**Kick-off: long-reach painting robot**

Our paint-line integrators keep losing orders for large bodies and cabs because no arm we offer reaches across the booth. We need a floor-mounted six-axis painting robot, 300 a year, sold through those integrators and installed by their fitters.

**The work**
- Reach is 2.66 m from the swivel axis to the wrist centre, with 135° of swing each way.
- It carries 12 kg at the tool, centred up to 100 mm ahead of the tool face and 50 mm aside. Another 15 kg of valves and pumps rides on the upper arm.
- Strokes run at 1 m/s. Taught points should repeat within 1 mm at a nozzle 150 mm off the tool axis.
- The wrist and the arm behind it must enter a 250 mm opening. A hose bundle 35 mm across feeds the gun and must not brush wet paint.

**The booth**
- It works in solvent vapour and overspray, and must be certifiable for zone 1 under the IEC 60079 series.
- Supplies are 400 V three-phase, 5 kW, and clean air at 4 bar. The line should be ready within 10 minutes of switching on.
- Fitters have a one-tonne hoist, so the arm may weigh 850 kg at most. The cabinet stands outside the booth and is a separate project.

**What it must fit**
- Existing floor plates take eight M20 anchors, at (±192, ±230) and (±230, ±192) mm from the swivel axis.
- Existing gun brackets have a 70 mm spigot, six M6 screws on an 88 mm circle and one 6 mm dowel on that circle.

**Money and shop**
The arm should cost no more than 30,000 euros to build. We are machine builders with our own turning, milling and gear shop. Our grinders take round seats and straight spur teeth, nothing more intricate. Tooling for the whole arm must stay under 80,000 euros.

## Design

**Sparks, solvent and a long lever**

Two things govern this arm: electric parts in solvent vapour, and the weight held at the end of 2.66 m.

Flameproof motors would each need a heavy certified case, and the outer ones would load every joint below them. I use ordinary servomotors in chambers kept under air pressure. A flow switch proves the purge before power comes on, and a pressure switch cuts power if the pressure falls. The chambers hold 141 l and need five fillings. At 100 l/min, less 10% for the switch, that is 705 / 90 = 7.8 minutes, so I set eight.

For reach I put the shoulder 250 mm ahead of the swivel axis and 700 mm up. The lower arm is 1,100 mm long, and the forearm runs 1,290 mm from the elbow with a 200 mm offset. Stretched, that gives 250 + 1,100 + √(200² + 1,290²) = 2,655 mm. The elbow must open 81° for this and has 90°.

My link masses are estimates still to be weighed. With the arm level, the shoulder holds (135 × 0.55 + 87 × 1.2 + 26 × 1.8 + 9 × 2.45 + 12 × 2.65 + 15 × 1.2) × 9.81 = 2,900 N m. The elbow holds about 580 N m by the same sum.

A balancing spring would relieve the shoulder, but it adds a linkage that collects overspray. A 1 m/s upward stroke at full reach needs 0.38 rad/s × 2,900 N m / 0.8 = 1.4 kW, which fits the 5 kW supply. I leave the spring out.

**Getting a gun and its hoses through 250 mm**

A roll-bend-roll wrist would fold the hoses through one sharp bend, and hoses strapped outside would touch the work. I use three roll axes set 60° apart, so no single bend exceeds 60° and the tool can still turn 120° from the forearm. The hoses run through the middle, where the smallest bore is 40 mm.

Motors at the wrist would make it too thick and would need purging there. All three stand behind the elbow, so nothing electric goes further forward. They drive three nested steel tubes: 86 × 4, 57 × 2.5 and 47 × 2 mm. The outer one is the forearm itself. With 21 kg at its end it droops about 0.2 mm beyond its root hub (I = 868,000 mm⁴); an aluminium tube would droop three times as far.

Hollow bevel gears carry the two inner motions round the corners. The inner one passes a double gear that idles on the oblique axis. Bent PA12 liners with bronze ends and lip seals keep hoses and grease apart. They are sintered from powder because 600 a year hardly justify a mould with curved cores.

**Torque, joint by joint**

| Axis | Static need, N m | Drive, rated / peak, N m | Reduction |
|---|---|---|---|
| 1 | none on a level floor | 1,371 / 3,427 | 36 × 80/20 |
| 2 | 2,900 | 3,912 / 9,781 | 171 |
| 3 | 580 | 1,228 / 3,070 | 129 |
| 4 | 32 | 87 / 175 | 16 × 62/22 |
| 5 | 23 | 87 / 175 | 16 × 62/22 |
| 6 | 6 | 50 / 90 | 16 × 62/22 |

The main axes have bought cycloidal reducers, whose own bearings carry the links; they are rated 3,136, 4,900 and 1,225 N m. The elbow motor's rated torque sits right on its reducer's rating, but its load is half that. The reducers' short-term ratings must be confirmed against the peaks. Axes 4 to 6 hold the 12 kg at up to 270, 196 and 50 mm from the axis; the wrist's own weight adds about 5 N m at most. Gearheads limit the peaks of axes 4 and 5, and the small bevels limit axis 6, so the amplifiers are set to those figures.

The structure follows the peaks. With the arm over a corner of the foot, 9,800 N m loads the outer anchors with about 9,800 / (4 × 0.3) = 8.2 kN each. The lower arm is a box 196 × 184 mm with 13 mm walls, and at its wider lid opening sees a nominal 9,800,000 × 117 / 32,000,000 = 36 MPa. Its fatigue life isn't shown: the stress peak at the opening's edge must be worked out and set against the fatigue strength of cast A356. At the elbow, 36 M6 screws at 9 kN each hold 36 × 9,000 × 0.15 × 0.141 = 6,850 N m by friction, against 3,070.

**Iron low down, aluminium further out**

Base, swivel plate, turret and the shoulder's hub and motor plate are ductile iron, since their weight adds little to the load on the shoulder. The lower arm and the castings beyond it are A356 aluminium; iron would weigh about 2.6 times as much on the shoulder. At 300 a year, sand casting suits these closed, cored shapes. Weldments would need long sealed seams, and die-casting tools would break the tooling budget. Sand asks for 1.2° of draft, 1.5 to 3 mm of stock on most machined faces, and core openings, which become the hand holes under the lids and covers.

The smaller round parts are turned. Spur gears are hobbed in 16MnCr5 and case-hardened. The bevel teeth are milled, and their flanks stay as hardened because we can't grind them. Each bevel mesh therefore has 0.15 mm of backlash, set by a shim.

**Cables through moving joints**

With only 150° each way, the swivel needs no slip rings. The wires lie loose over 780 mm, up through the hollow reducer, and twist 192° a metre. They loop under the deep covers at shoulder and elbow. One harness carries power, brakes, encoder cables and the purge hose. Encoders that count turns on a battery would need cells that stay live without purge air and could ignite solvent vapour. So all six motors have geared multi-turn encoders, which need none. A small board in the entry box shares out their 5 V and joins their lines. It still carries cells, with a pair of cores from them to each encoder, and before the arm is released it must be laid out anew without them. Geared encoders may be longer. I give those of the wrist motors 35 mm, as on the larger motors, and make the rear cover 87 mm deep, which leaves 6 mm behind them; a cover 11 mm shallower would foul them by 5 mm. The motor maker must still confirm that 35 mm is enough on all six. The purge switches have their own blue lead and socket.

The three main axes meet urethane buffers about half a degree past their ranges. At peak torque the swivel buffer bears 3,427 / 0.277 = 12.4 kN, about 13 MPa.

**Building it and opening it again**

The swivel unit goes into the base, then the turret goes on. The lower arm enters the fork with its motor plate; reducer and hub follow from the far side, the motor from the near side. The elbow repeats this. The forearm slides on before the wrist motors are fitted, because their brakes would stop the pinions turning into mesh. The wrist is built on a bench and bolted on complete. For service, gasketed covers expose the motors and cable loops, and grease points are reached from outside.

**Check against the brief**

- Reach: met, 2.66 m. Swing: met, 150° each way.
- 12 kg and 15 kg: met for static torque on every axis; gear life is to be tested.
- 1 m/s: met at full reach, where the swivel alone gives 5.6 m/s. Strokes near aligned wrist axes are to be tested.
- Repeat within 1 mm: missed when the load on the wrist reverses. Axis 6 has 2 × 0.15/32.5 + 0.08/62 = 0.0105 rad of play, or at least 1.6 mm at 150 mm. Approach from one side is to be tested. Before the wrist is released, the bevels must be ground by an outside gear maker and its spur gears on our own grinders; how little backlash they and the gearheads may keep has to be worked out, as axes 4 and 5 share the same 1 mm with the main reducers, whose lost motion acts at more than 2.66 m when the arm is stretched.
- 250 mm opening: met. With the tool parallel to the forearm, the wrist spans 70 + 85 sin 60° + 59 = 203 mm, and the arm is slimmer than that for 780 mm behind it.
- Hoses: met for size, 40 mm bore for 35; bending and twisting in the wrist are to be tested.
- 5 kW at 400 V: met for a lifting stroke; a full cycle is to be tested.
- Ready in 10 minutes: eight by calculation; the flow from the 4 bar supply is to be tested.
- Zone 1: missed as long as the encoder board carries cells; certification is to be tested.
- Mass: 740 kg expected against 850, to be confirmed on the scales.
- Anchors and gun bracket: met, same patterns.
- 30,000 euros: not costed. Catalogue drives, sand castings and the missing balancer serve it; geared encoders add to it, and ground wrist gears will too.
- 80,000 euros of tooling: not costed. Sand patterns and printed liners serve it.

The model still has the encoder board with its cells and the unground wrist gears; the new board and the ground gears aren't in it yet.

A full-speed run into the swivel stop spends it, and it must be renewed. Whether it halts the arm first is still open: before release, the energy at 120° a second must be worked out for its buffer, screws and pin, and the stop made larger if they can't take it.

I accept two more weak spots. The arm's harness is one piece, so one damaged branch means drawing in a new one. Some inner casting corners need filing before paint.

design.py (build123d, millimetres) builds the pieces and their assembly, and ends with product, the parts list, where each made piece names the folder of its shop programs. Its other words: bodies: what moves as one, the first standing still; joins: how the copies of a body hold; joints: a tree, each at 0 in the pose drawn; loops: pins that close a linkage; couples: gears, screws, belts and cables; order: each copy with the way it comes from, and how far; show: about six seconds of the product at work; stands: false if it is held, hung or bolted down; mounted: what a wall, door or bench holds; yearly: how many are made in a year; spec: the ratings, loads, sizes and flows of such a product; drives: what moves each axis; tools: tool points with their payload; harnesses: wires and cables with their ends, holds and runs, cut to length. Part 1 of 5:

FILE: design.py
"""Six-axis explosion-proof painting robot: 2.66 m reach, 12 kg at a hollow triple-roll wrist.

Every motor stands in a chamber that is kept under air pressure. The arm lies in the plane y = 0 and
reaches toward -x; its near side (-y) carries the cable loops, its far side the reducers.
"""

import math
from collections import namedtuple
from functools import cache

from build123d import *


# ---------------------------------------------------------------- axes and pose
SHOULDER_OFFSET, SHOULDER_HEIGHT = 250, 700
LOWER_ARM = 1100
ELBOW_OFFSET = 200
FOREARM = 1290  # from the elbow to where axes 4 and 5 cross
OBLIQUE = 60  # between axes 4 and 5, and between 5 and 6
WRIST_LINK = 85  # between the two crossings
TOOL_REACH = 98  # from the second crossing to the tool face
SWIVEL_POSE, SHOULDER_POSE, ROLL_4_POSE, ROLL_5_POSE = -15, -8, -90, 140
SWIVEL_RANGE, SHOULDER_RANGE, ELBOW_RANGE = (-150, 150), (-60, 110), (-80, 90)
OVERRUN = 0.5  # the buffers of the main axes are met so many degrees past the ends of the ranges

# In each frame z is the joint's axis; at shoulder and elbow it points to the near side.
BASE = Rot(0, 0, -SWIVEL_POSE)
BASE_REAR = BASE * Plane.YZ.location  # x across, y up, z rearward
BASE_SIDE = BASE * Plane.XZ.location  # x rearward, y up
TURRET = Location()
SHOULDER = Pos(-SHOULDER_OFFSET, 0, SHOULDER_HEIGHT) * Plane.XZ.location
ARM = SHOULDER * Rot(0, 0, SHOULDER_POSE)  # y along the lower arm
ARM_FRONT = ARM * Rot(0, -90, 0)
ELBOW = ARM * Pos(0, LOWER_ARM, 0)
FORE = ELBOW * Pos(0, ELBOW_OFFSET, 0) * Rot(0, -90, 0)  # x to the near side, y up, z forward
TAIL = FORE * Rot(0, 180, 0)
ROLL_4 = FORE * Pos(0, 0, FOREARM) * Rot(0, 0, ROLL_4_POSE)
OBLIQUE_SEAT = ROLL_4 * Rot(0, OBLIQUE, 0)
ROLL_5 = OBLIQUE_SEAT * Rot(0, 0, ROLL_5_POSE)
HAND = ROLL_5 * Pos(0, 0, WRIST_LINK)
TOOL_SEAT = HAND * Rot(0, OBLIQUE, 0)
FLIP = Rot(180, 0, 0)

# ---------------------------------------------------------------- shop standards
STOCK, SEAT_STOCK = 3, 1.5  # on cast faces that are machined, and on screw seats
DRAFT_ANGLE = 1.2
DRAFT = math.tan(math.radians(DRAFT_ANGLE))
EDGE = 0.5  # chamfer on turned corners, and round milled faces that a hand meets
MOUTH = 0.3  # chamfer on counterbores that a hand meets
LEAD_IN = 0.8  # chamfer at the mouth of a seat
SLIP = 0.04  # a pilot is this much under its bore
WIDE_SLIP = 0.15  # and this much in a large milled bore
EASY = 0.2  # and this much where no gear or bearing hangs on it
BORE_PLAY = 0.06  # a large bore for a bought unit's pilot is this much over its size
SLEEVE_PLAY = 0.5  # a sleeve finds its place in its bearing before its screws are tightened
TIGHT = 0.02  # a bearing seat is this much over the ring's bore
SNUG = 0.02  # the H7 seat of a slim crossed roller bearing is this much over its outer ring
SHIM = 1  # chosen from 0.4 to 1.6 at assembly, to set a mesh or to take up a welded shaft's length
NIP = 0.01  # a shim or spacer that closes a bearing's clamp is ground this much over its gap, as measured at assembly
CLAMP_GAP = 0.2  # a retainer ring lands on its bearing, and stands this far off its housing
GASKET, GASKET_SHEET = 2, 2.5  # as squeezed, and as cut
LID = 4  # thickness of the flat lids
PITCH = {3: 0.5, 4: 0.7, 5: 0.8, 6: 1, 8: 1.25, 10: 1.5, 12: 1.75, 16: 2, 20: 2.5}
CLEARANCE = {3: 3.4, 4: 4.5, 5: 5.5, 6: 6.6, 8: 9, 10: 11, 12: 13.5, 16: 17.5, 20: 22}
COUNTERBORE = {4: 8, 5: 10, 6: 11, 8: 15, 10: 18, 12: 20, 16: 26, 20: 36}
HEAD = {3: (5.5, 2.5), 4: (7, 3), 5: (8.5, 4), 6: (10, 5), 8: (13, 6), 10: (16, 8), 12: (18, 10), 16: (24, 14), 20: (30, 17)}
PLUG_THREAD, PLUG_LENGTH = (8, 1), 8  # DIN 908 M8x1 grease plugs
AIR_THREAD, AIR_LENGTH, AIR_FITTING, SWITCH_LENGTH = (10, 1), 8, 20, 44
SET_SCREW = 6
DIAMOND_ANGLE, DIAMOND_LAND = 60, {4: 1, 8: 1, 12: 1.5}  # between the flats of a relieved pin, and the width of the lands that they leave
DIAMOND_PLAY, DIAMOND_NECK = 0.02, 0.5  # its f7 head, and the undercut behind that, are this much under its size
BUFFER_FLOOR, STOP_DOWEL = 8, (16, 40)  # under the screws of the end stops' buffers, and the swivel stop's shear pins
GUIDE_O_RING = (61.5, 2)
SPLINE_MODULE, SPLINE_PLAY, SPLINE_ROOT, HOB_RELIEF = 0.8, 0.02, 1.2, 10  # flank-centred involute splines of the hollow shafts

# A machined feature. It lies at height z of its frame, and the tool comes from the side "way".
# "face", "pad" and "sink" clear what stands above z; the others go down from z.
Cut = namedtuple("Cut", "kind name frame z way points size depth")
# A set of screws: the heads bear at z, and the tapped piece begins "grip" below them.
Bolts = namedtuple("Bolts", "name body frame z way points m length grip")
# A turned piece: outside and inside as (diameter, z) corners, and grooves as (diameter, from, to).
Round = namedtuple("Round", "outside inside grooves", defaults=((),))
# A spur gear: its teeth run over "span" of the turned blank, and its bore may have a keyway or a spline.
Wheel = namedtuple("Wheel", "gear span blank keyway cuts spline", defaults=(None,))
CENTRE = ((0, 0),)
# A urethane block of an end stop: its face, its length along the blow, its screws and its hardness
Buffer = namedtuple("Buffer", "height width length holes m screw hardness")
SWIVEL_BUFFER = Buffer(19, 60, 60, ((0, -12), (0, 12)), 5, 16, "75 Shore D")
SHOULDER_BUFFER = Buffer(40, 30, 40, CENTRE, 6, 16, "75 Shore D")
ELBOW_BUFFER = Buffer(30, 90, 40, ((0, -25), (0, 25)), 6, 20, "95 Shore A")


def polar(radius, angle):
    return radius * math.cos(math.radians(angle)), radius * math.sin(math.radians(angle))


def ring_of(radius, count, start=0):
    return tuple(polar(radius, start + 360 * k / count) for k in range(count))


def arc_of(radius, angles):
    return tuple(polar(radius, angle) for angle in angles)


def mirrored(half):
    """Points or circles of the +x side, followed by those of the -x side."""
    return (*half, *((-x, *rest) for x, *rest in reversed(half)))


def rectangle(x0, x1, y0, y1, r):
    return (x1 - r, y0 + r, r), (x1 - r, y1 - r, r), (x0 + r, y1 - r, r), (x0 + r, y0 + r, r)


def swung(circles, angle):
    """The same points or circles, turned about the origin."""
    cos, sin = polar(1, angle)
    return tuple((x * cos - y * sin, x * sin + y * cos, *rest) for x, y, *rest in circles)


def radial(frame, angle, z):
    """A frame at height z whose z points outward at that angle, and whose x runs down the axis."""
    return frame * Pos(0, 0, z) * Rot(0, 0, angle) * Rot(0, 90, 0)


def behind(place, z):
    """A frame on the same axis that faces the other way."""
    return place * Pos(0, 0, z) * FLIP


def steps(start, *lands):
    """Corners of a stepped profile from (diameter, to) pairs."""
    ends = [start, *(to for _, to in lands)]
    return tuple(corner for (d, to), begin in zip(lands, ends) for corner in ((d, begin), (d, to)))


def tip_d(gear):
    return gear.module * (gear.teeth + 2)


def faced(name, frame, z, way, outer, inner=0, depth=STOCK):
    return Cut("face", name, frame, z, way, CENTRE, (inner, outer), depth)


def seat(name, frame, z, way, d, depth, points=CENTRE):
    return Cut("seat", name, frame, z, way, points, d, depth)


def bored(name, frame, z, way, d, depth, points=CENTRE):
    return Cut("bore", name, frame, z, way, points, d, depth)


def edged(name, frame, z, way, circles, inset=0, span=(-1000, 1000)):
    """The chamfer round a milled face, outlined as the tool sees it. Beside a wall it keeps to a span of y."""
    return Cut("edge", name, frame * Pos(0, 0, z) * Rot(0, 0 if way > 0 else 180, 0), 0, 1, CENTRE, (circles, inset, span), EDGE)


def cleared(bolts):
    return Cut("drill", bolts.name, *bolts[2:6], CLEARANCE[bolts.m], bolts.grip + 0.5)


def cleared_from(bolts, z):
    """The same holes, drilled from the joint face at z."""
    return cleared(bolts)._replace(z=z, way=-bolts.way, depth=abs(bolts.z - z) + 2)


def sunk(bolts, depth, d=None):
    return Cut("sink", bolts.name, *bolts[2:6], d or COUNTERBORE[bolts.m], depth)


def mouths(bolts, z):
    """The chamfers where a set of counterbores opens into the face at z."""
    return sunk(bolts, MOUTH)._replace(kind="mouth", z=z)


def tapped(bolts, through=0):
    """The threads for a set of screws: blind, or right through a wall of that thickness."""
    depth = math.ceil((through or bolts.length - bolts.grip) + 2 * PITCH[bolts.m])
    return Cut("tap", bolts.name, bolts.frame, bolts.z - bolts.way * bolts.grip, bolts.way, bolts.points, (bolts.m, PITCH[bolts.m]), depth)


def port(name, frame, z, way, points=CENTRE, depth=PLUG_LENGTH + 3, thread=PLUG_THREAD):
    return Cut("tap", name, frame, z, way, points, thread, depth)


def plugged(plug):
    return plug._replace(kind="sink", size=13, depth=4), plug


def buffer_screws(name, body, place, buffer):
    return Bolts(f"{name} buffer", body, place, BUFFER_FLOOR, 1, buffer.holes, buffer.m, buffer.screw, BUFFER_FLOOR)


def places(feature):
    """Where each hole or screw of a feature stands, with z toward the tool."""
    return [feature.frame * Pos(x, y, feature.z) * Rot(0 if feature.way > 0 else 180, 0, 0) for x, y in feature.points]


def within(own, *cuts):
    """The features in the coordinates of the piece that is placed at own."""
    return tuple(cut._replace(frame=own.inverse() * cut.frame) for cut in cuts)


# ---------------------------------------------------------------- drives, to catalogue sizes
Motor = namedtuple("Motor", "side flange stator body cap_d cap pilot pcd m shaft_d shaft key plug socket_x socket_z facing torque")
LARGE_MOTOR = Motor(180, 18, 195, 255, 80, 35, 114.3, 200, 12, 35, 79, (10, 3), "M23 6", 38, 255, 1, 28.6)  # 4.5 kW
MEDIUM_MOTOR = Motor(130, 12, 175, 230, 80, 35, 110, 145, 8, 22, 57, (6, 2.5), "M17 7", -34, 222, 1, 11.9)  # 2.5 kW
SMALL_MOTOR = Motor(80, 8, 70, 104, 64, 35, 70, 90, 5, 19, 35, (6, 2.5), "M17 7", 14, 90, -1, 2.4)  # 0.75 kW
MOTOR_PILOT = 3
# The sockets lie along the motor's side; those of the main axes open at its rear end, where a hand reaches them.
SOCKET_GAP, SOCKET_LENGTH, ENCODER_PLUG = 1.5, 24, "M12 8"
PLUG_SIZES = {"M12 8": (15, 12, 10), "M17 7": (21, 18, 10), "M23 6": (28, 24, 12), "M23 17": (28, 24, 12), "M40 19": (46, 40, 16)}  # body, shell and its depth
# The leading earth contact is the third of an M23 5+PE insert, and the seventh of an M17 6+PE.
MOTOR_PINS = {"M23 6": {"U": 1, "V": 2, "PE": 3, "brake+": 4, "brake-": 5, "W": 6}, "M17 7": {"U": 1, "V": 2, "W": 3, "brake+": 4, "brake-": 5, "PE": 7}}
Reducer = namedtuple("Reducer", "flange_d flange body_d pilot length carrier_d input_d input_top")
SHOULDER_REDUCER = Reducer(325, 25, 284, 22, 92, 250, 55, 35)  # cycloidal, 4900 N m
ELBOW_REDUCER = Reducer(221, 20, 186, 28, 45, 160, 36, 42)  # cycloidal, 1225 N m
SWIVEL_RATIO, SHOULDER_RATIO, ELBOW_RATIO, GEARHEAD_RATIO = 36, 171, 129, 16
GEARHEAD_D, GEARHEAD_LENGTH, GEARHEAD_ADAPTER, GEARHEAD_PILOT, GEARHEAD_PCD = 70, 88, 36, 52, 62
GEARHEAD_SHAFT, GEARHEAD_SHAFT_LENGTH, GEARHEAD_KEY = 16, 36, (5, 2)
Spur = namedtuple("Spur", "module teeth backlash")  # backlash: what each tooth is thinned by
CENTRE_GEAR, SWIVEL_PINION = Spur(2.5, 80, 0.1), Spur(2.5, 20, 0.1)
SHAFT_GEAR, WRIST_PINION = Spur(2, 62, 0.04), Spur(2, 22, 0.04)
PRESSURE_ANGLE, TOOTH_LEAD = 20, 1.5  # the wrist's spur teeth are chamfered at the end that enters the mesh
Bevel = namedtuple("Bevel", "module teeth face")
LARGE_BEVEL, SMALL_BEVEL = Bevel(2.5, 37, 9), Bevel(2.5, 26, 7)
BEVEL_CONE = 90 - OBLIQUE / 2
# The bevels' flanks stay as hardened, so each mesh has 0.06 modules of backlash; a shim behind one of its gears sets it.
BEVEL_ADDENDUM, BEVEL_DEDENDUM, BEVEL_BACKLASH, BEVEL_RUN_OUT = 2, 2.6, 0.15, 1.09
ROLL_6 = TOOL_SEAT * Rot(0, 0, 180 / SMALL_BEVEL.teeth - ROLL_5_POSE)

# ---------------------------------------------------------------- cable brackets and clips
BRACKET_SHEET, BRACKET_BEND, BRACKET_WIDTH, BRACKET_HEIGHT = 2, 2, 24, 45
BRACKET_OFFSET = 25  # from a motor's axis
BRACKET_SPAN, BRACKET_LENGTH, BRACKET_FEET = 84, 132, ((-58, 0), (58, 0))
CLIP_REACH, CLIP_WALL, CLIP_WIDTH, CLIP_TAB = 20, 2.8, 15, 2
CLINCH_HOLE = 6.4  # takes an M5 self-clinching nut
LARGE_CLIP, MEDIUM_CLIP, SMALL_CLIP = 22, 20, 18
TIE_MOUNT, TIE_STUD, MOTOR_TIE, GEARHEAD_TIE = 8, 7, 15, -22

# ---------------------------------------------------------------- base
FOOT_HALF, FOOT_CORNER_D, FOOT = 256, 656, 20
DRUM_D, DRUM_WALL, DRUM_FLARE = 508, 14, (203, 234)
RIM_D, DRUM_TOP, DRUM_PILOT = 552, 274, 472
RELIEF_D, RELIEF = 450, 4  # under the foot
ENTRY_HALF, ENTRY_LOW, ENTRY_HIGH, ENTRY_FACE = 165, 22, 245, 285
ENTRY_BOSS = rectangle(-ENTRY_HALF, ENTRY_HALF, FOOT - 4, ENTRY_HIGH, 12)
ENTRY_WINDOW = rectangle(-100, 100, 45, 190, 20)
ANCHORS = Bolts("anchor", "base", BASE, FOOT, 1, mirrored(((192, -230), (230, -192), (230, 192), (192, 230))), 20, FOOT, FOOT)
DATUM_LENGTH, SHORT_DATUM_LENGTH, DATUM_HEIGHT, DATUM_THICK, DATUM_HOLE = 56, 28, 16, 6, 16
DATUM_SEATS = Cut("pad", "front datum seats", BASE_REAR, 3 - FOOT_HALF, -1, ((-142, FOOT / 2), (142, FOOT / 2)), (DATUM_LENGTH + 6, 44), 4)
SIDE_DATUM_SEAT = Cut("pad", "side datum seat", BASE_SIDE, FOOT_HALF - 3, 1, ((42, FOOT / 2),), (SHORT_DATUM_LENGTH + 6, 44), 4)
DATUM_BOLTS = Bolts("datum block", "base", BASE_REAR, DATUM_SEATS.z - 2, -1, tuple((x + dx, y) for x, y in DATUM_SEATS.points for dx in (-DATUM_HOLE, DATUM_HOLE)), 4, 10, 2)
SIDE_DATUM_BOLTS = Bolts("side datum block", "base", BASE_SIDE, SIDE_DATUM_SEAT.z + 2, 1, SIDE_DATUM_SEAT.points, 4, 10, 2)
POST_FACE, POST_OUTLINE, POST_TOP = 205, rectangle(179, 205, -35, -5, 4), 150  # carries the first cable clip and an earth stud
BOND_SCREW = Bolts("outer earth terminal", "base", BASE_SIDE, ENTRY_HALF + 0.2, 1, ((274, 45),), 5, 10, 1.2)  # takes the booth's bonding wire

RING_TOP, LIP_D, LIP_TOP = 312, 490, 356
LUG_ANGLES, LUG_TOP = (205, 235), 336
DISH_BOTTOM, DISH_FLOOR, CARRIER_SEAT, DISH_MOUTHS = 192, 216, 220, (84, 454)
SWIVEL_SEAL, TUBE_SEAL = (440, 470, 15), (90, 110, 12)
# The turret's dog passes over the zero mark's pad and the entry box, and meets the whole face of a buffer at either mitred end of the stop block.
DOG_ANGLE, STOP_RADIUS, STOP_SIZE, STOP_MITRE = 150, 277, (104, 60, 46), 15
STOP_FOOT, STOP_LEDGE = -STOP_SIZE[1] / 4, STOP_SIZE[2] - SWIVEL_BUFFER.height  # the block stands on its inner half, and the outer one overhangs
STOP_HOLES = mirrored(((24, STOP_FOOT),))
STOP = BASE * Rot(0, 0, DOG_ANGLE + 90) * Pos(0, STOP_RADIUS, RING_TOP)
SWIVEL_BUFFERS = [buffer_screws(f"swivel {k}", "base", STOP * Pos(side * STOP_SIZE[0] / 2, 0, STOP_LEDGE + SWIVEL_BUFFER.height / 2) * Rot(0, 0, -side * STOP_MITRE) * Rot(0, side * 90, 0), SWIVEL_BUFFER)
                  for k, side in enumerate((1, -1), 1)]
RING_BOLTS = Bolts("swivel plate", "base", BASE, RING_TOP - 11, 1, arc_of(259, [a for a in range(0, 360, 10) if a not in (190, 210, 220, 230, 260, 320, 330, 340)]), 10, 45, 27)
STOP_BOLTS = Bolts("swivel stop", "base", STOP, STOP_SIZE[2] - 13, 1, STOP_HOLES, 12, 55, STOP_SIZE[2] - 13)
STOP_DOWEL_HOLE = Cut("ream", "stop dowel hole", STOP, 0, 1, ((0, STOP_FOOT),), STOP_DOWEL[0], STOP_DOWEL[1] / 2 + 1)

# Hollow cycloidal reducer: the carrier stands on the base and the case turns with the turret
SWIVEL_FLANGE_D, SWIVEL_FLANGE, SWIVEL_BODY_D, SWIVEL_CARRIER_D, SWIVEL_BORE = 440, (285, 320), 375, 330, 138
SWIVEL_INPUT_D, SWIVEL_INPUT_BORE, CENTRE_GEAR_BORE = 136, 96, 104
CENTRE_GEAR_Z, SWIVEL_PINION_HUB, SWIVEL_PINION_TOP, SWIVEL_PINION_SCREW = (326, 346), 40, 365, 356
SWIVEL_CENTRES = CENTRE_GEAR.module * (CENTRE_GEAR.teeth + SWIVEL_PINION.teeth) / 2
CARRIER_BOLTS = Bolts("swivel carrier", "base", BASE, DISH_BOTTOM + 1, -1, ring_of(140, 12, 15), 16, 50, CARRIER_SEAT - DISH_BOTTOM - 1)
CENTRE_GEAR_BOLTS = Bolts("centre gear", "swivel input", TURRET, CENTRE_GEAR_Z[1] - 7, 1, ring_of(62, 6), 6, 20, 13)
TUBE_SEAT = DISH_BOTTOM + 2
CABLE_TUBE_BOLTS = Bolts("cable tube", "base", BASE, TUBE_SEAT - 8, -1, ring_of(54, 4, 45), 6, 20, 8)
TUBE_TRACK = TUBE_SEAL[0] - EASY / 2
CABLE_TUBE = Round((*steps(TUBE_SEAT - 8, (124, TUBE_SEAT), (TUBE_TRACK, 374)), (84.5, 383)), ((86, TUBE_SEAT - 8), (80, TUBE_SEAT - 2), (80, 380), (82, 383)))

BOX_FRONT, BOX_REAR, BOX_WALL = ENTRY_FACE + GASKET, 394, 10
LOFT_LOW, LOFT_HIGH, LOFT_REAR = 240, 335, 436  # the box's upper storey, which holds the battery board
BOX_OUTLINE = rectangle(-ENTRY_HALF, ENTRY_HALF, ENTRY_LOW, LOFT_LOW + 30, 14)
LOFT_OUTLINE = rectangle(-ENTRY_HALF - 3, ENTRY_HALF + 3, LOFT_LOW - 1, LOFT_HIGH + 1, 14)
ENTRY_LID = rectangle(-161, 161, 26, 236, 10)
BATTERY_LID = rectangle(-164, 164, LOFT_LOW + 3, LOFT_HIGH - 3, 10)
ENTRY_OPENING, BATTERY_OPENING = rectangle(-145, 145, 42, 220, 12), rectangle(-147, 147, 259, 316, 12)
FITTING_SEATS = Cut("pad", "cable fitting seats", BASE_SIDE, ENTRY_HALF - 3, 1, tuple((338, 65 + 71 * k) for k in range(3)), (74, 67), STOCK)
FITTING_THREAD, FITTING_LENGTH, FITTING_NUT, FITTING_CAP = 50, 18, 5, (70, 56, 92)
POWER_PLUG, SIGNAL_PLUG = "M40 19", "M23 17"  # on the inner faces of the cable fittings
BOX_BOLTS = Bolts("entry box", "base", BASE_REAR, BOX_FRONT + 9, 1, mirrored(((125, 58), (125, 132), (125, 206))), 8, 25, 9 + GASKET)
ENTRY_LID_BOLTS = Bolts("entry lid", "base", BASE_REAR, BOX_REAR + GASKET + LID, 1, mirrored(((50, 34), (152, 35), (153, 131), (152, 227), (50, 228))), 6, 16, GASKET + LID)
BATTERY_LID_BOLTS = Bolts("battery lid", "base", BASE_REAR, LOFT_REAR + GASKET + LID, 1, mirrored(((52, 251), (155, 252), (155, 323), (52, 324))), 6, 16, GASKET + LID)
BOARD_SIZE, BOARD_THICK, BOARD_HOLE, BOARD_POST = (230, 52), 1.6, 3.2, 10
BOARD_HOLES = ((-110, -21), (-110, 21), (0, -21), (0, 21), (110, -21), (110, 21))
ENCODER_HEADERS, SIGNAL_HEADER = tuple((x, -12) for x in (-66, -44, -22, 22, 44, 66)), (0, 4)
CELL_PLACES, CELL_PEGS, CELL_PEG_D = ((-72, 11), (72, 11)), ((-23.25, 6), (23.25, -6)), 2.65
BOARD = BASE_REAR * Pos(0, (LOFT_LOW + LOFT_HIGH) / 2, BOX_FRONT + 16 + BOARD_POST)
BOARD_BOLTS = Bolts("battery board", "base", BOARD, BOARD_THICK, 1, BOARD_HOLES, 3, 6, BOARD_THICK)
POST_THREADS = Cut("tap", "board posts", BOARD, -BOARD_POST, 1, BOARD_HOLES, (3, PITCH[3]), 8)
EARTH_THREAD = Cut("tap", "earth stud", BASE_REAR, BOX_FRONT + 16, 1, ((-60, 215),), (5, PITCH[5]), 10)
BASE_EARTH_THREAD = EARTH_THREAD._replace(z=POST_FACE, points=((-20, 135),))
EARTH_STUD, EARTH_STUD_OUT, EARTH_NUT, EARTH_LUG = 20, 12, 4.7, 1  # the earth wire's lug lies between two nuts
LOCK_WASHER = (5.1, 9.2, 1.2)  # DIN 127 B, M5
MANIFOLD_SIZE = (36, 80, 24)
MANIFOLD = BASE_SIDE * Pos(340, 110, BOX_WALL + GASKET - ENTRY_HALF)
MANIFOLD_PLACE, AIR_INLET_D = behind(MANIFOLD, MANIFOLD_SIZE[2]), 18
MANIFOLD_BOLTS = Bolts("manifold", "base", MANIFOLD, -7 - GASKET, -1, ((0, -28), (0, 28)), 6, 20, 7 + GASKET)
# The purge's two switches have a socket of their own in the box's far wall, and all air leaves through the flow switch
SWITCH_PORT = port("pressure switch", BASE_SIDE, BOX_WALL - ENTRY_HALF, 1, ((320, 178),), 13, AIR_THREAD)
WIDE_THREAD, WIDE_LENGTH, EXHAUST_BOSS = (16, 1.5), 9, 20
EXHAUST_PORT = port("exhaust valve", BASE_SIDE, 2 - ENTRY_HALF, -1, ((339, 216),), EXHAUST_BOSS + 3, WIDE_THREAD)
PURGE_SOCKET_PORT = port("purge socket", BASE_SIDE, 2 - ENTRY_HALF, -1, ((358, 178),), 11, WIDE_THREAD)
FLOW_SWITCH, PURGE_SOCKET_NOSE = behind(places(EXHAUST_PORT)[0], -EXHAUST_BOSS), 20
# Pre-purge to IEC 60079-2: free litres of all chambers, fillings, and the l/min at which the switch closes, less its tolerance.
PURGE_LITRES, PURGE_FILLINGS, PURGE_FLOW, FLOW_TOLERANCE = 141, 5, 100, 0.1
PURGE_MINUTES = math.ceil(PURGE_FILLINGS * PURGE_LITRES / (PURGE_FLOW * (1 - FLOW_TOLERANCE)))

# ---------------------------------------------------------------- turret
FLOOR_LOW, FLOOR_TOP, FLOOR_D, FLOOR_FRONT, TURRET_REAR = 360, 380, 484, -262, 235
NEAR_CHEEK, FAR_CHEEK, FAR_WEB = (133, 170), (-232, -143), 17
CHEEK_RIM, CHEEK_FLOOR = 18, 162  # under the dome
NEAR_OUTLINE = ((0, 0, 210), (32, -320, 12), (470, -320, 15), (465, -174, 20))
FAR_OUTLINE = ((0, 0, 202), (28, -312, 20), (465, -312, 20), (465, -174, 20))
# Behind its web the far cheek is a closed ring round the reducer, on two legs
FAR_LEGS, FAR_POCKET = (*FAR_OUTLINE[:2], (200, -322, 10)), ((-42, -214, 10), (38, -310, 10), (181, -310, 10), (176, -128, 10), (0, 0, -202))
FAR_RIB, FAR_RIB_FACE = ((-74, -221, 3), (16, -326, 3), (66, -326, 3), (-43, -229, 3)), -102
CHAMBER, CHAMBER_TOP = rectangle(-50, TURRET_REAR, -160, 160, 16), 600  # the swivel motor's room
CHAMBER_ROOM = rectangle(-36, 221, -114, 124, 14)
CABLE_WINDOW, CABLE_WINDOW_D = (SHOULDER_OFFSET, -158), 84
MOTOR_SEAT, GEAR_ROOM = 384, 354
SWIVEL_MOTOR = Pos(SWIVEL_CENTRES, 0, MOTOR_SEAT)
SWIVEL_PINION_PLACE = Pos(SWIVEL_CENTRES, 0) * Rot(0, 0, 180 / SWIVEL_PINION.teeth)
EYE_M, EYE_SHANK, EYE_COLLAR, EYE_RING, EYE_HEIGHT = 16, 27, (35, 12), (35, 63), 62  # DIN 580
EYE_BOSS_D, EYE_THREAD_DEPTH = 36, EYE_SHANK + 3.5
FRONT_EYES = Cut("tap", "front lifting eyes", TURRET, 852, 1, ((-424, -151.5), (-424, 170)), (EYE_M, PITCH[EYE_M]), EYE_THREAD_DEPTH)
REAR_EYES = Cut("tap", "rear lifting eyes", TURRET, CHAMBER_TOP, 1, ((216, -151.5), (216, 159)), (EYE_M, PITCH[EYE_M]), EYE_THREAD_DEPTH)
EYE_TURNS = (0, 42, 0, 0)
TURRET_BOLTS = Bolts("turret", "turret", TURRET, FLOOR_TOP - 1, 1, arc_of(205, (157.5, 180, 202.5)), 16, 90, FLOOR_TOP - 1 - SWIVEL_FLANGE[1])
FAR_TURRET_BOLTS = Bolts("turret far", "turret", TURRET, FLOOR_TOP - 1, 1, arc_of(205, (67.5, 78.75, 90)), 16, 90, FLOOR_TOP - 1 - SWIVEL_FLANGE[1])
REAR_TURRET_BOLTS = Bolts("turret rear", "turret", TURRET, FLOOR_TOP - 17, 1, arc_of(205, (-22.5, 0, 22.5)), 16, 70, FLOOR_TOP - 17 - SWIVEL_FLANGE[1])
NEAR_TURRET_BOLTS = REAR_TURRET_BOLTS._replace(name="turret near", points=arc_of(205, (258.75, 270, 281.25)))
SWIVEL_CASE_BOLTS = (TURRET_BOLTS, FAR_TURRET_BOLTS, REAR_TURRET_BOLTS, NEAR_TURRET_BOLTS)
SWIVEL_MOTOR_BOLTS = Bolts("swivel motor", "turret", SWIVEL_MOTOR, MEDIUM_MOTOR.flange, 1, ring_of(MEDIUM_MOTOR.pcd / 2, 4, 45), 8, 25, MEDIUM_MOTOR.flange)
DOG_RADIUS, DOG_SIZE, DOG_HOLES = 282, (65, STOP_SIZE[1], 22), mirrored(((14, -17),))  # its pin stands at its middle, near the line of the blow
DOG = Rot(0, 0, DOG_ANGLE - 90) * Pos(0, DOG_RADIUS, FLOOR_LOW + 1) * Rot(0, 180, 0)
DOG_BOLTS = Bolts("swivel dog", "turret", DOG, 11, 1, DOG_HOLES, 10, 25, 11)
DOG_DOWEL_HOLE = STOP_DOWEL_HOLE._replace(frame=DOG, points=CENTRE, depth=STOP_DOWEL[1] - DOG_SIZE[2] + 1)
HOOD_OUTLINE, HOOD_FLANGE, HOOD_TOP, COVER_WALL = rectangle(-50, TURRET_REAR, -129, 139, 16), 8, 670, 7
HOOD_RIM = CHAMBER_TOP + GASKET
HOOD_SECTIONS = rectangle(-34, 220, -113, 123, 24), rectangle(10, 210, -76, 114, 24)
HOOD_BOLTS = Bolts("hood", "turret", TURRET, HOOD_RIM + HOOD_FLANGE - 1, 1, ((-43, 5), (228, 5), *((x, y) for x in (-32, 50, 134, 217) for y in (-121.5, 131.5))), 6, 20, GASKET + HOOD_FLANGE - 1)
# Two lugs on the lower arm's drum meet buffers on solid iron: leaning back on a rib, leaning forward on the near cheek
BUFFER_RADIUS, ARM_LUG_ANGLES, BUFFER_PLANES = 193, (33, 281), (0, NEAR_CHEEK[0] - SHOULDER_BUFFER.width / 2 - 0.5)
BUFFER_ANGLES = [lug + end + side * OVERRUN for lug, end, side in zip(ARM_LUG_ANGLES, SHOULDER_RANGE, (-1, 1))]
SHOULDER_BUFFERS = [buffer_screws(name, "turret", SHOULDER * Rot(0, 0, angle) * Pos(BUFFER_RADIUS, side * SHOULDER_BUFFER.length / 2, z) * Rot(side * 90, 0, 0), SHOULDER_BUFFER)
                    for name, angle, side, z in zip(("rear", "forward"), BUFFER_ANGLES, (-1, 1), BUFFER_PLANES)]
REAR_LUG, REAR_STOP_HALF = (*swung(((160, 24, 4), (208, 24, 4), (208, 45, 4)), ARM_LUG_ANGLES[0]), (108, 215, 4), (114, 125, 4)), 17
FORWARD_LUG, FORWARD_LUG_Z = ((-50, -152, 4), (-26, -205, 4), (0, -210, 4), *swung(((208, -24, 4), (160, -24, 4)), ARM_LUG_ANGLES[1])), (92, 128)
REAR_STOP = (*swung(((240, -20, 0), (173, -20, 0), (168, -52, 0)), BUFFER_ANGLES[0]), (150, -321, 0), (204, -321, 0))
FORWARD_STOP = swung(((174, 20, 0), (212, 20, 0), (190, 84, 0), (161, 74, 0)), BUFFER_ANGLES[1])
RIM_HOLES = [Cut("tap", "hose clamp thread", radial(SHOULDER, angle, z), cheek[0][2], 1, CENTRE, (8, PITCH[8]), 10)
             for cheek, z, angles in ((NEAR_OUTLINE, 150, (72, 78, 107, 113)), (FAR_OUTLINE, -183, (114, 126))) for angle in angles]

DOME_RIM, DOME_STEP, DOME_TOP = NEAR_CHEEK[1] + GASKET, 268, 303
DOME_OUTLINE = ((0, 0, 209), (103, -298, 20), (464, -298, 20), (464, -174, 20))
DOME_SHOULDER = ((0, 0, 193), (50, -245, 16), (446, -245, 16), (446, -181, 16))
DOME_DROP = ((0, 0, 184), (288, -66, 26)), ((0, 0, 163), (282, -66, 17))
SCALLOP_D, SCALLOP_BOSS_D, COVER_SEAT = 17, 31, 13
DOME_BOLTS = Bolts("dome", "turret", SHOULDER, DOME_RIM + COVER_SEAT, 1, (*arc_of(202, range(64, 225, 32)), (-64, -200), (15, -254), (108, -309), (212, -309), (316, -309), (420, -309), (476, -262), (476, -170), (381, -79), (285, 9), (194, 94)), 6, 25, COVER_SEAT + GASKET)

# ---------------------------------------------------------------- shoulder and elbow
# One scheme for both: the moving link's drum holds the motor, its flange carries the motor plate and the
# reducer's case, a hub ties the carrier to the far cheek, and a sleeve in the near cheek steadies the drum.
Pivot = namedtuple("Pivot", "frame fixed drum_d room_d drum_end flange_d flange plate_d plate_face motor_face hub_d hub_face hub cheek_bore cheek sleeve_d sleeve_flange_d bearing bearing_z seal case_seal reducer motor")
SHOULDER_PIVOT = Pivot(ARM, SHOULDER, 340, 310, 124, 432, (-106, -86), 410, -140, -85, 396, FAR_CHEEK[0], 20, 350, NEAR_CHEEK, 270, 298, (270, 296, 13), 94, (270, 300, 15), (325, 350, 12), SHOULDER_REDUCER, LARGE_MOTOR)
ELBOW_PIVOT = Pivot(ELBOW, ELBOW, 250, 230, 82, 314, (-133, -119), 298, -155, -95, 284, -200, 15, 245, (88, 135), 210, 238, (210, 226, 8), 60, (210, 230, 10), (221, 245, 10), ELBOW_REDUCER, MEDIUM_MOTOR)
PILOT, SLEEVE_WALL, SLEEVE_FLANGE = 8, 5, 8
PLATE_FLOOR, ELBOW_PLATE_FLOOR = (pivot.plate_face + pivot.reducer.pilot + room for pivot, room in ((SHOULDER_PIVOT, 7), (ELBOW_PIVOT, 4)))  # of the grease rooms
SHOULDER_MOTOR = ARM * Pos(0, 0, SHOULDER_PIVOT.motor_face) * Rot(0, 0, 35)
ELBOW_MOTOR = ELBOW * Pos(0, 0, ELBOW_PIVOT.motor_face)
SHOULDER_FLANGE_BOLTS = Bolts("shoulder flange", "lower arm", ARM, -97, 1, arc_of(196, (*range(-75, 36, 10), *range(135, 256, 10))), 10, 25, 9)  # none under the beam or the lugs
# The elbow's flange screws go all round; their heads bear in the steel plate, and their threads run through the flange.
ELBOW_FLANGE_SINK = 9
ELBOW_FLANGE_BOLTS = Bolts("elbow flange", "upper arm", ELBOW, ELBOW_PIVOT.plate_face + ELBOW_FLANGE_SINK, -1, ring_of(141, 36, 2), 6, 25, ELBOW_PIVOT.flange[0] - ELBOW_PIVOT.plate_face - ELBOW_FLANGE_SINK)
ELBOW_DOWEL, ELBOW_DOWEL_SUNK, ELBOW_DOWEL_ANGLE = (12, 24), 14, 97  # a round pin and a diamond pin, pressed so far into the plate
ELBOW_DOWEL_HOLES = Cut("ream", "flange dowel holes", ELBOW, ELBOW_PIVOT.flange[0], 1, ring_of(127, 2, ELBOW_DOWEL_ANGLE), ELBOW_DOWEL[0], ELBOW_DOWEL_SUNK + 1)
# Two lugs on the elbow's drum meet buffers that are screwed to a saddle on the fork's floor
ELBOW_BUFFER_RADIUS, ELBOW_STOP_ANGLE, ELBOW_STOP_Z, SADDLE_MARGIN = 143, 26, 5, 3
ELBOW_LUG_ANGLES = [270 + end + side * (ELBOW_STOP_ANGLE + OVERRUN) for end, side in zip(ELBOW_RANGE, (-1, 1))]
ELBOW_LUGS = (((-107, 76, 3), (-146, 57, 3), *swung(((157, -3, 3), (120, -3, 3)), ELBOW_LUG_ANGLES[0]), (-95, 73, 3)),
              (*swung(((120, 3, 3), (157, 3, 3)), ELBOW_LUG_ANGLES[1]), (131, 86, 3), (85, 103, 3), (85, 85, 3)))
ELBOW_LUG_Z = ELBOW_STOP_Z - ELBOW_BUFFER.width / 2, ELBOW_STOP_Z + ELBOW_BUFFER.width / 2
SHOULDER_CASE_BOLTS = Bolts("shoulder reducer case", "lower arm", ARM, SHOULDER_PIVOT.plate_face - SHOULDER_REDUCER.flange, -1, ring_of(152.5, 16), 12, 45, SHOULDER_REDUCER.flange)
ELBOW_CASE_BOLTS = Bolts("elbow reducer case", "upper arm", ELBOW, ELBOW_PIVOT.plate_face - ELBOW_REDUCER.flange, -1, ring_of(102, 12), 8, 35, ELBOW_REDUCER.flange)
SHOULDER_CARRIER_BOLTS = Bolts("shoulder carrier", "turret", SHOULDER, FAR_CHEEK[0] - 19, -1, ring_of(100, 12, 15), 16, 50, 19)
ELBOW_CARRIER_BOLTS = Bolts("elbow carrier", "lower arm", ELBOW, ELBOW_PIVOT.hub_face - ELBOW_PIVOT.hub, -1, ring_of(62, 9), 12, 35, ELBOW_PIVOT.hub)
SHOULDER_HUB_BOLTS = Bolts("shoulder hub", "turret", SHOULDER, FAR_CHEEK[0] - 11, -1, ring_of(187, 20, 9), 8, 25, 11)
ELBOW_HUB_BOLTS = Bolts("elbow hub", "lower arm", ELBOW, ELBOW_PIVOT.hub_face - 7, -1, ring_of(132.5, 12, 15), 8, 25, 7)
SHOULDER_SLEEVE_BOLTS = Bolts("shoulder sleeve", "turret", SHOULDER, NEAR_CHEEK[1] + SLEEVE_FLANGE, 1, ring_of(142.5, 8), 5, 20, SLEEVE_FLANGE)
ELBOW_SLEEVE_BOLTS = Bolts("elbow sleeve", "lower arm", ELBOW, ELBOW_PIVOT.cheek[1] + SLEEVE_FLANGE, 1, ring_of(112.5, 6), 5, 20, SLEEVE_FLANGE)
SHOULDER_MOTOR_BOLTS = Bolts("shoulder motor", "lower arm", SHOULDER_MOTOR, LARGE_MOTOR.flange, 1, ring_of(LARGE_MOTOR.pcd / 2, 4, 45), 12, 30, LARGE_MOTOR.flange)
ELBOW_MOTOR_BOLTS = Bolts("elbow motor", "upper arm", ELBOW_MOTOR, MEDIUM_MOTOR.flange, 1, ring_of(MEDIUM_MOTOR.pcd / 2, 4, 45), 8, 25, MEDIUM_MOTOR.flange)
SHOULDER_NIPPLE = port("grease nipple", radial(ARM, 150, -127), SHOULDER_PIVOT.plate_d / 2 - 1, 1)
ELBOW_NIPPLE = port("grease nipple", radial(ELBOW, 137, -144), ELBOW_PIVOT.plate_d / 2 - 1, 1)

# ---------------------------------------------------------------- lower arm
# Sections along the arm: y, front, rear, far side, near side, corner radius.
ARM_ROWS = ((80, -135, 135, -100, 100, 20), (120, -121, 128, -100, 100, 20), (160, -107, 122, -99, 99, 20), (210, -94, 116, -96, 96, 20),
            (280, -86, 110, -92, 92, 20), (740, -86, 110, -92, 92, 20), (765, -86, 111, -104, 96, 24), (800, -86, 114, -148, 110, 36),
            (860, -86, 118, -180, 126, 45), (930, -88, 118, -190, 130, 45), (1000, -104, 118, -195, 130, 45))
ARM_WAIST = ARM_ROWS[4][0], ARM_ROWS[5][0]
ARM_WALL = 13
DRUM_WAIST_D, DRUM_BAND = 334, 84  # the drum swells to a band round its bearing
FORK_FLOOR, FAR_EAR, FAR_EAR_D = 935, -158, 296
PEAR_OUTLINE = ((0, 0, 147), (-154, -206, -110), (45, -238, 90), (530, -140, -400))
PEAR_CROWN = ((0, 0, 126), (-147, -195, -118), (45, -204, 73), (524, -138, -410))
PEAR_RIM, PEAR_TOP = ELBOW_PIVOT.cheek[1] + GASKET, 248
PEAR_CHIN = ((50, 25, -310, 66), (84, 35, -298, 78), (110, 42, -266, 86), (128, 45, -239, 88))  # z, x, y, radius
PEAR_WINDOW, PEAR_WINDOW_D = (42, -250), 96
PEAR_BOLTS = Bolts("elbow cover", "lower arm", ELBOW, PEAR_RIM + COVER_SEAT, 1, ((131, -52), *arc_of(138, (22, 65, 108, 151, 194, 233)), (-36, -202), (-20, -283), (49, -315), (117, -270), (123, -168)), 6, 25, COVER_SEAT + GASKET)
LID_OUTLINE, LID_MARGIN, LID_FACE, LID_BOSS = rectangle(-70, 70, -82, 82, 58), 22, 92, 24
LID_HOLES = ((0, 72), (0, -72), *mirrored(((57, -42), (57, 42))))
LID_HEIGHTS = (362, 692)
LID_PLACES = [ARM_FRONT * Pos(0, y, LID_FACE) * Rot(0, 0, turn) for y, turn in zip(LID_HEIGHTS, (90, 0))]
LID_BOLTS = [Bolts(f"arm lid {k + 1}", "lower arm", place, GASKET + LID, 1, LID_HOLES, 6, 16, GASKET + LID) for k, place in enumerate(LID_PLACES)]
ARM_MOUNTS = Cut("tap", "equipment threads", ARM_FRONT, 86, 1, mirrored(((34, 478), (34, 576))), (8, PITCH[8]), 12)
ELBOW_BUFFERS = [buffer_screws(f"elbow {k}", "lower arm", ELBOW * Rot(0, 0, 270 + side * ELBOW_STOP_ANGLE) * Pos(ELBOW_BUFFER_RADIUS, -side * ELBOW_BUFFER.length, ELBOW_STOP_Z) * Rot(-side * 90, 0, 0), ELBOW_BUFFER)
                 for k, side in enumerate((-1, 1), 1)]
INDEX_SIZE, INDEX_HOLES = (48, 20, 4), ((-15, 0), (15, 0))
INDEX_PLACES = [ARM * Pos(0, 228, 99), FORE * Pos(66, -ELBOW_OFFSET, 127) * Rot(0, 0, 90)]
INDEX_BOLTS = [Bolts(f"index plate {k + 1}", body, place, INDEX_SIZE[2], 1, INDEX_HOLES, 4, 10, INDEX_SIZE[2]) for k, (body, place) in enumerate(zip(("lower arm", "upper arm"), INDEX_PLACES))]

# ---------------------------------------------------------------- upper arm
GEAR_FACE, GEAR_WALL, MOTOR_BOX_END = 124, (30, 44), -120
GEAR_BOX = mirrored(((70, -56, 16), (192, 0, 16), (192, 74, 16), (118, 104, 18)))
MOTOR_BOX = mirrored(((66, -42, 18), (174, -28, 18), (174, 60, 18), (45, 123, 18)))
MOTOR_ROOM = mirrored(((170, -25, 8), (170, 58, 8), (42, 120, 8)))
GEARHEAD_ROOM = mirrored(((126, -25, 8), (170, -5, 8), *MOTOR_ROOM[1:3]))
WING_ROOM = ((134, -20, 8), (178, 0, 8), (178, 72, 8), (116, 101, 8), (74, 101, 8), (118, 43, -8))
NEAR_RELIEF_D, FAR_RELIEF_D = 304, 320  # the wings pass over the lower arm's ears
WRIST_CENTRES = SHAFT_GEAR.module * (SHAFT_GEAR.teeth + WRIST_PINION.teeth) / 2
WRIST_AXES, SHAFTS = (4, 5, 6), ("Outer", "Middle", "Inner")
WRIST_DRIVE_ANGLES, WRIST_SOCKET_TURNS = (10, 90, 170), (-90, -90, 90)  # axes 4, 5 and 6
WRIST_DRIVES = arc_of(WRIST_CENTRES, WRIST_DRIVE_ANGLES)
GEARHEADS = [FORE * Pos(x, y, GEAR_WALL[0]) for x, y in WRIST_DRIVES]
WRIST_MOTORS = [place * Pos(0, 0, -GEARHEAD_LENGTH) * Rot(0, 0, turn) * Rot(0, 180, 0) for place, turn in zip(GEARHEADS, WRIST_SOCKET_TURNS)]
PINIONS = [FORE * Pos(x, y) * Rot(0, 0, 180 + angle + (180 + angle * SHAFT_GEAR.teeth) / WRIST_PINION.teeth) for (x, y), angle in zip(WRIST_DRIVES, WRIST_DRIVE_ANGLES)]
GEAR_ROOM_OUTLINE = ((0, 0, 69), *mirrored(((104, -7, 10), (104, 36, 10), (22, 105, 9))))
GEAR_PLANES, GEAR_WIDTH, GEAR_HUB = (106, 80, 52), 14, 20  # rear faces of the three shaft gears
GEAR_HUB_DS = (103, 71, 64)
SPLINES = [Spur(SPLINE_MODULE, teeth, SPLINE_PLAY) for teeth in (110, 72, 60)]  # the bearings pass over them
GEAR_HUBS, SHIM_PLAY, SHIM_WIDTH = (GEAR_HUB, GEAR_HUB - SHIM, GEAR_HUB), 0.4, 4
OUTER_BEARING, MIDDLE_BEARING, INNER_BEARING, PINION_BEARING = (90, 115, 13), (60, 78, 10), (45, 58, 7), (25, 37, 7)
OUTER_BEARING_Z, MIDDLE_BEARING_Z = (z + GEAR_HUB for z in GEAR_PLANES[:2])
PINION_HUB, PINION_START, PINION_SCREW = 32, GEAR_WALL[0] + 7, 46
GEARHEAD_BOLTS = Bolts("gearhead", "upper arm", FORE, GEAR_WALL[1] - 1, 1, tuple((x + dx, y + dy) for x, y in WRIST_DRIVES for dx, dy in ring_of(GEARHEAD_PCD / 2, 4, 45)), 5, 20, GEAR_WALL[1] - 1 - GEAR_WALL[0])
WRIST_MOTOR_BOLTS = [Bolts(f"wrist motor {k + 4}", "upper arm", place, SMALL_MOTOR.flange, 1, ring_of(SMALL_MOTOR.pcd / 2, 4, 45), 5, 20, SMALL_MOTOR.flange) for k, place in enumerate(WRIST_MOTORS)]
HOUSING_SIDE = FORE * Rot(0, 90, 0)
RAIL, RAIL_HEIGHTS, RAIL_END = rectangle(200, 212, -10, 10, 3), (15, 65), 120  # two raised rails carry the equipment threads
SIDE_MOUNTS = Cut("tap", "equipment threads", HOUSING_SIDE, 211, 1, tuple((x, y) for x in (-108, -30) for y in RAIL_HEIGHTS), (8, PITCH[8]), 12)
SIDE_PLUG = port("air test port", HOUSING_SIDE, 207, 1, ((-84, 2),), 24)
COVER_RIM, COVER_FLANGE, COVER_END, REAR_COVER_WALL = MOTOR_BOX_END - GASKET, 8, -208, 6
COVER_CROWN = mirrored(((54, -30, 14), (154, -19, 14), (154, 52, 14), (37, 119, 14)))
REAR_COVER_BOLTS = Bolts("rear cover", "upper arm", FORE, COVER_RIM - COVER_FLANGE + 1, -1, mirrored(((38, -51), (112, -45), (182, -31), (182, 63), (118, 97), (48, 132))), 5, 20, COVER_FLANGE - 1 + GASKET)
GUIDE_BOLTS = Bolts("hose guide", "upper arm", FORE, COVER_END - 4, -1, ring_of(39, 4, 45), 4, 10, 4)
GUIDE_BOSS, GUIDE_BORE = 14, 65
# A lip seal in the guide's nose runs on the inner shaft and shuts the spur gears' grease room; a throat leads the hoses past it
GUIDE_SEAL, GUIDE_SEAL_Z, GUIDE_THROAT, GUIDE_TAPER = (45, 52, 4), 22, 47, (-80, -60)
GUIDE_SEAL_END = GUIDE_SEAL_Z + GUIDE_SEAL[2]
NOZZLE_THREAD, NOZZLE = Cut("tap", "purge nozzle", FORE, GEAR_WALL[0] - STOCK, -1, ((-38, 44),), (5, PITCH[5]), 9), 20
HOSE_GUIDE = Round(steps(COVER_END - 4, (88, COVER_END), (GUIDE_BORE - 0.1, 29.8)),
                   ((62, COVER_END - 4), *steps(COVER_END + 4, (54, GUIDE_TAPER[0])), *steps(GUIDE_TAPER[1], (GUIDE_THROAT, GUIDE_SEAL_Z), (GUIDE_SEAL[1], GUIDE_SEAL_END)), *steps(GUIDE_SEAL_END + 1, (54, 29.8))),
                   ((61.8, COVER_END + 4, COVER_END + 6.8), (61.8, 19, 21.8)))

BARREL_FLANGE, BARREL_NECK, BARREL_END, BARREL_BORE = 140, 400, 421, 170

BARREL_OUTLINE = ((52, -88, 6), (8, 0, 92), (-8, 0, 92), (-52, -88, 6))
BARREL_LIP = rectangle(-112, 76, -126, -40, 8)
BARREL_RIBS, BARREL_RIB_D, BARREL_RIB_END, BARREL_BOSS = mirrored(((66, 48),)), 46, 340, rectangle(-134, 134, 27, 70, 18)
BARREL_BOLTS = Bolts("barrel", "upper arm", FORE, BARREL_FLANGE, 1, (*mirrored(((114, -38), (186, 0), (194, 76), (120, 109), (62, 109))), (34, -113), (-30, -113), (-94, -113)), 8, 30, BARREL_FLANGE - GEAR_FACE)
DOWEL_D, DOWEL_LENGTH, DOWEL_SUNK, DOWELS = 8, 24, 9, mirrored(((146, -22),))  # a round pin on the near side, a diamond pin on the far side
JACK_THREADS = Cut("tap", "jacking threads", FORE, GEAR_FACE, -1, mirrored(((166, 28),)), (8, PITCH[8]), 19)
BLANKING_SCREWS = Bolts("blanking", "upper arm", FORE, BARREL_FLANGE, 1, JACK_THREADS.points, 8, 12, 0)  # keep paint out of the jacking threads
COLLAR_D, COLLAR_FLANGE, COLLAR_END, NOSE_END = 220, 433, 478, 508
ROOT_BEARING, ROOT_BEARING_Z, ROOT_SEAL, ROOT_SEAL_Z = (100, 150, 20), 455, (120, 140, 12), 492
COLLAR_BOLTS = Bolts("collar", "upper arm", FORE, COLLAR_FLANGE, 1, mirrored(arc_of(100, range(-60, 61, 24))), 8, 25, COLLAR_FLANGE - BARREL_END)
COLLAR_JACK_THREADS = Cut("tap", "jacking threads", FORE, COLLAR_FLANGE, 1, mirrored(arc_of(102, (0, 24))), (6, PITCH[6]), 14)
NOSE_BOLTS = Bolts("nose cap", "upper arm", FORE, NOSE_END - 6, 1, ring_of(84, 6, 30), 6, 35, NOSE_END - 6 - COLLAR_END)
COLLAR = Round(steps(BARREL_END - PILOT, (BARREL_BORE - WIDE_SLIP, BARREL_END), (COLLAR_D, COLLAR_FLANGE), (183, COLLAR_END)), steps(BARREL_END - PILOT, (138, ROOT_BEARING_Z), (150 - TIGHT, COLLAR_END)))
NOSE_CAP = Round(steps(475, (150 - 2 * SLIP, COLLAR_END + CLAMP_GAP), (186, NOSE_END)), steps(475, (140, ROOT_SEAL_Z), (124, 498), (146, NOSE_END)))

# ---------------------------------------------------------------- forearm: three tubes, one in another
FOREARM_TUBE, MIDDLE_TUBE, INNER_TUBE = (86, 4, 165, FOREARM - 122), (57, 2.5, 130, FOREARM - 96), (47, 2, 100, FOREARM - 64)
PASSAGE = 43  # bore of the inner shaft and its gears; the liner leaves 40
WELD_PLAY = 0.1
SPLINE_SPANS = (96, OUTER_BEARING_Z - HOB_RELIEF), (75, MIDDLE_BEARING_Z - SHIM - HOB_RELIEF), (45, 78)
HOB_RELIEFS = [(d, end, end + HOB_RELIEF) for d, (_, end) in zip((85.8, 55.4, 45.8), SPLINE_SPANS)]
SPLINE_LANDS = [(tip_d(spline), relief[2]) for spline, relief in zip(SPLINES, HOB_RELIEFS)]
OUTER_JOURNAL = Round(steps(SPLINE_SPANS[0][0], SPLINE_LANDS[0], (90 + TIGHT, 139), (96, 146), (86, FOREARM_TUBE[2]), (78 - WELD_PLAY, 175)),
                      steps(SPLINE_SPANS[0][0], (78 - TIGHT, 110), (71, 175)), ((86.5, 102.85, GEAR_PLANES[0]), HOB_RELIEFS[0]))
MIDDLE_JOURNAL = Round(steps(SPLINE_SPANS[1][0], SPLINE_LANDS[1], (60 + TIGHT, 111), (64, 140)),
                       steps(SPLINE_SPANS[1][0], (51, MIDDLE_TUBE[2]), (57 + WELD_PLAY, 140)), ((56.5, 77.85, GEAR_PLANES[1]), HOB_RELIEFS[1]))
INNER_JOURNAL = Round(steps(22, (45 + TIGHT, SPLINE_SPANS[2][0]), (SPLINE_LANDS[2][0], 108)), steps(22, (40, INNER_TUBE[2]), (47 + WELD_PLAY, 108)),
                      ((43, 26.85, GEAR_WALL[0] - SHIM), (46.5, 49.85, GEAR_PLANES[2]), (46.5, 72, 74.15), HOB_RELIEFS[2]))
ROOT_THREAD = (100, 2, 432, 451)  # diameter, pitch, from, to: takes a KM20 lock nut
ROOT_NUT = (130, 18)
ROOT_HUB = Round((*steps(ROOT_THREAD[2], (100, ROOT_THREAD[3])), *steps(ROOT_BEARING_Z, (100 + TIGHT, 475), (120, 500), (142, 514), (104, 526), (94, 534))), steps(ROOT_THREAD[2], (86 + WELD_PLAY, 534)), ((96.8, ROOT_THREAD[3], ROOT_BEARING_Z),))

# ---------------------------------------------------------------- wrist; z runs from where two axes cross
WRIST_D, WRIST_BACK, WRIST_MOUTH, WRIST_PILOT = 138, -72, 42, 100
WRIST_FACET, HAND_FACET, FACET_WALL = (32, 0, 78), (20, 0, 68), 7  # circles that round off the outer corner of each mitre
HAND_D, HAND_BACK, HAND_MOUTH = 118, 52, 70
WRIST_ROOM_D, HAND_ROOM_D = 96, 76
OBLIQUE_BEARING, OBLIQUE_BEARING_Z, OBLIQUE_SEAL = (100, 116, 8), 36, (105, 115, 5)
SLEEVE_START = OBLIQUE_BEARING_Z + OBLIQUE_BEARING[2]
SLIM_BEARING, IDLER_BEARING_Z, TOOL_BEARING_Z, HAND_FLOOR = (70, 86, 8), 38.5, 64, 64
NECK_END, TOOL_BEARING_END, SPINDLE_END = HAND_FLOOR - 0.5, TOOL_BEARING_Z + SLIM_BEARING[2], 80
TOOL_SEAL, INNER_BEVEL_BEARING, MIDDLE_BEVEL_SEAT, INNER_BEVEL_SEAT = (75, 90, 8), (50, 65, 7), 68, 38
OBLIQUE_RING_END, TOOL_RING_END, TOOL_RECESS = 51, 83, 5
WRIST_FLANGE = Round(steps(-134, (92, -114), (100, WRIST_BACK - 8), (140, WRIST_BACK), (WRIST_PILOT - 2 * SLIP, WRIST_BACK + 4)), steps(-134, (86 + WELD_PLAY, -122), (80, -76), (86 + SNUG, WRIST_BACK + 4)))
WRIST_BOLTS = Bolts("wrist", "forearm", ROLL_4, WRIST_BACK - 8, -1, ring_of(59, 6, 30), 5, 20, 8)
SLEEVE_THREADS = [Cut("tap", "hose clamp thread", radial(ROLL_4, angle, -107), 50, 1, CENTRE, (4, PITCH[4]), 6) for angle in range(60, 360, 90)]
OBLIQUE_RING = Round(steps(WRIST_MOUTH + CLAMP_GAP, (144, OBLIQUE_RING_END)),
                     steps(WRIST_MOUTH + CLAMP_GAP, (116, SLEEVE_START), (109, OBLIQUE_RING_END - OBLIQUE_SEAL[2]), (OBLIQUE_SEAL[1], OBLIQUE_RING_END)))
# The seal's hard track. The hand lands on it, clear of the neck's end, and so clamps the oblique bearing's inner ring
SEAL_SLEEVE = Round(((OBLIQUE_SEAL[0] - 1.2, SLEEVE_START), *steps(SLEEVE_START + 2, (OBLIQUE_SEAL[0], HAND_BACK))), steps(SLEEVE_START, (OBLIQUE_BEARING[0], HAND_BACK)))
OBLIQUE_BOLTS = Bolts("oblique ring", "forearm", OBLIQUE_SEAT, 47, 1, ring_of(64, 12, 15), 4, 16, 47 - WRIST_MOUTH)
SPACER = Round(*(steps(IDLER_BEARING_Z + SLIM_BEARING[2], (d, HAND_FLOOR + NIP)) for d in (85.9, 81)))  # ground to measure; clamps the idler bearing's outer ring
# Six screws draw the hand onto the neck, two radial ones hold the inside of the mitre, and a dowel and a diamond pin carry the torque.
NECK_BOLTS = [Bolts(f"wrist neck {k + 1}", "wrist", radial(ROLL_5, angle, 58.5), 54, 1, CENTRE, 4, 10, 4) for k, angle in enumerate((60, 300))]
NECK_PCD, HAND_DOWEL, HAND_DOWEL_SUNK = 93, (4, 16), 8
HAND_BOLTS = Bolts("hand", "wrist", ROLL_5, 90, 1, arc_of(NECK_PCD / 2, range(105, 256, 30)), 4, 35, 90 - NECK_END)
HAND_FLATS = [Cut("notch", "flat for the counterbore", ROLL_5, z + 24, 1, (HAND_BOLTS.points[k], HAND_BOLTS.points[-1 - k]), 11, 24) for k, z in enumerate((114, 97, 92.5))]
HAND_DOWEL_HOLES = Cut("ream", "dowel holes", ROLL_5, NECK_END, 1, arc_of(NECK_PCD / 2, (80, 280)), HAND_DOWEL[0], HAND_DOWEL_SUNK + 1)
TOOL_RING = Round(steps(HAND_MOUTH + CLAMP_GAP, (114, TOOL_RING_END)), steps(HAND_MOUTH + CLAMP_GAP, (86, TOOL_BEARING_END), (80, TOOL_RING_END - TOOL_SEAL[2]), (TOOL_SEAL[1], TOOL_RING_END)))
TOOL_RING_BOLTS = Bolts("tool ring", "wrist", TOOL_SEAT, HAND_MOUTH + 8, 1, ring_of(51, 8, 22.5), 4, 16, 8)
# The flange is bolted and dowelled solid on the bevel's end. One shim behind the bearing sets the mesh; a second, ground to what
# that leaves between the bearing and the flange's nose, clamps the inner ring
TOOL_NOSE = TOOL_BEARING_END + SHIM - NIP
TOOL_FLANGE = Round(steps(TOOL_NOSE, (TOOL_SEAL[0], TOOL_RING_END + 1), (104, TOOL_REACH)), steps(TOOL_NOSE, (70, SPINDLE_END), (40, TOOL_REACH - TOOL_RECESS), (70, TOOL_REACH)))
SPINDLE_PCD, SPINDLE_DOWEL_ANGLE = 57, 30
TOOL_FLANGE_BOLTS = Bolts("tool flange", "flange", ROLL_6, 87, 1, ring_of(SPINDLE_PCD / 2, 6), 5, 16, 87 - SPINDLE_END)
SPINDLE_DOWEL_HOLES = HAND_DOWEL_HOLES._replace(frame=ROLL_6, z=SPINDLE_END, points=ring_of(SPINDLE_PCD / 2, 2, SPINDLE_DOWEL_ANGLE))
# The hollow wrist's own pattern for the gun bracket: PCD 88 round a 70 pilot. All its holes are blind.
TOOL_THREADS = Cut("tap", "tool threads", ROLL_6, TOOL_REACH, 1, ring_of(44, 6, 30), (6, PITCH[6]), 9)
TOOL_DOWEL = Cut("ream", "tool dowel hole", ROLL_6, TOOL_REACH, 1, ((44, 0),), 6, 9)
WRIST_PLUGS = [port("grease port", radial(ROLL_4, 90, -9), 67, 1, depth=22), port("grease vent", radial(ROLL_4, 48, -41), 67, 1, depth=21)]
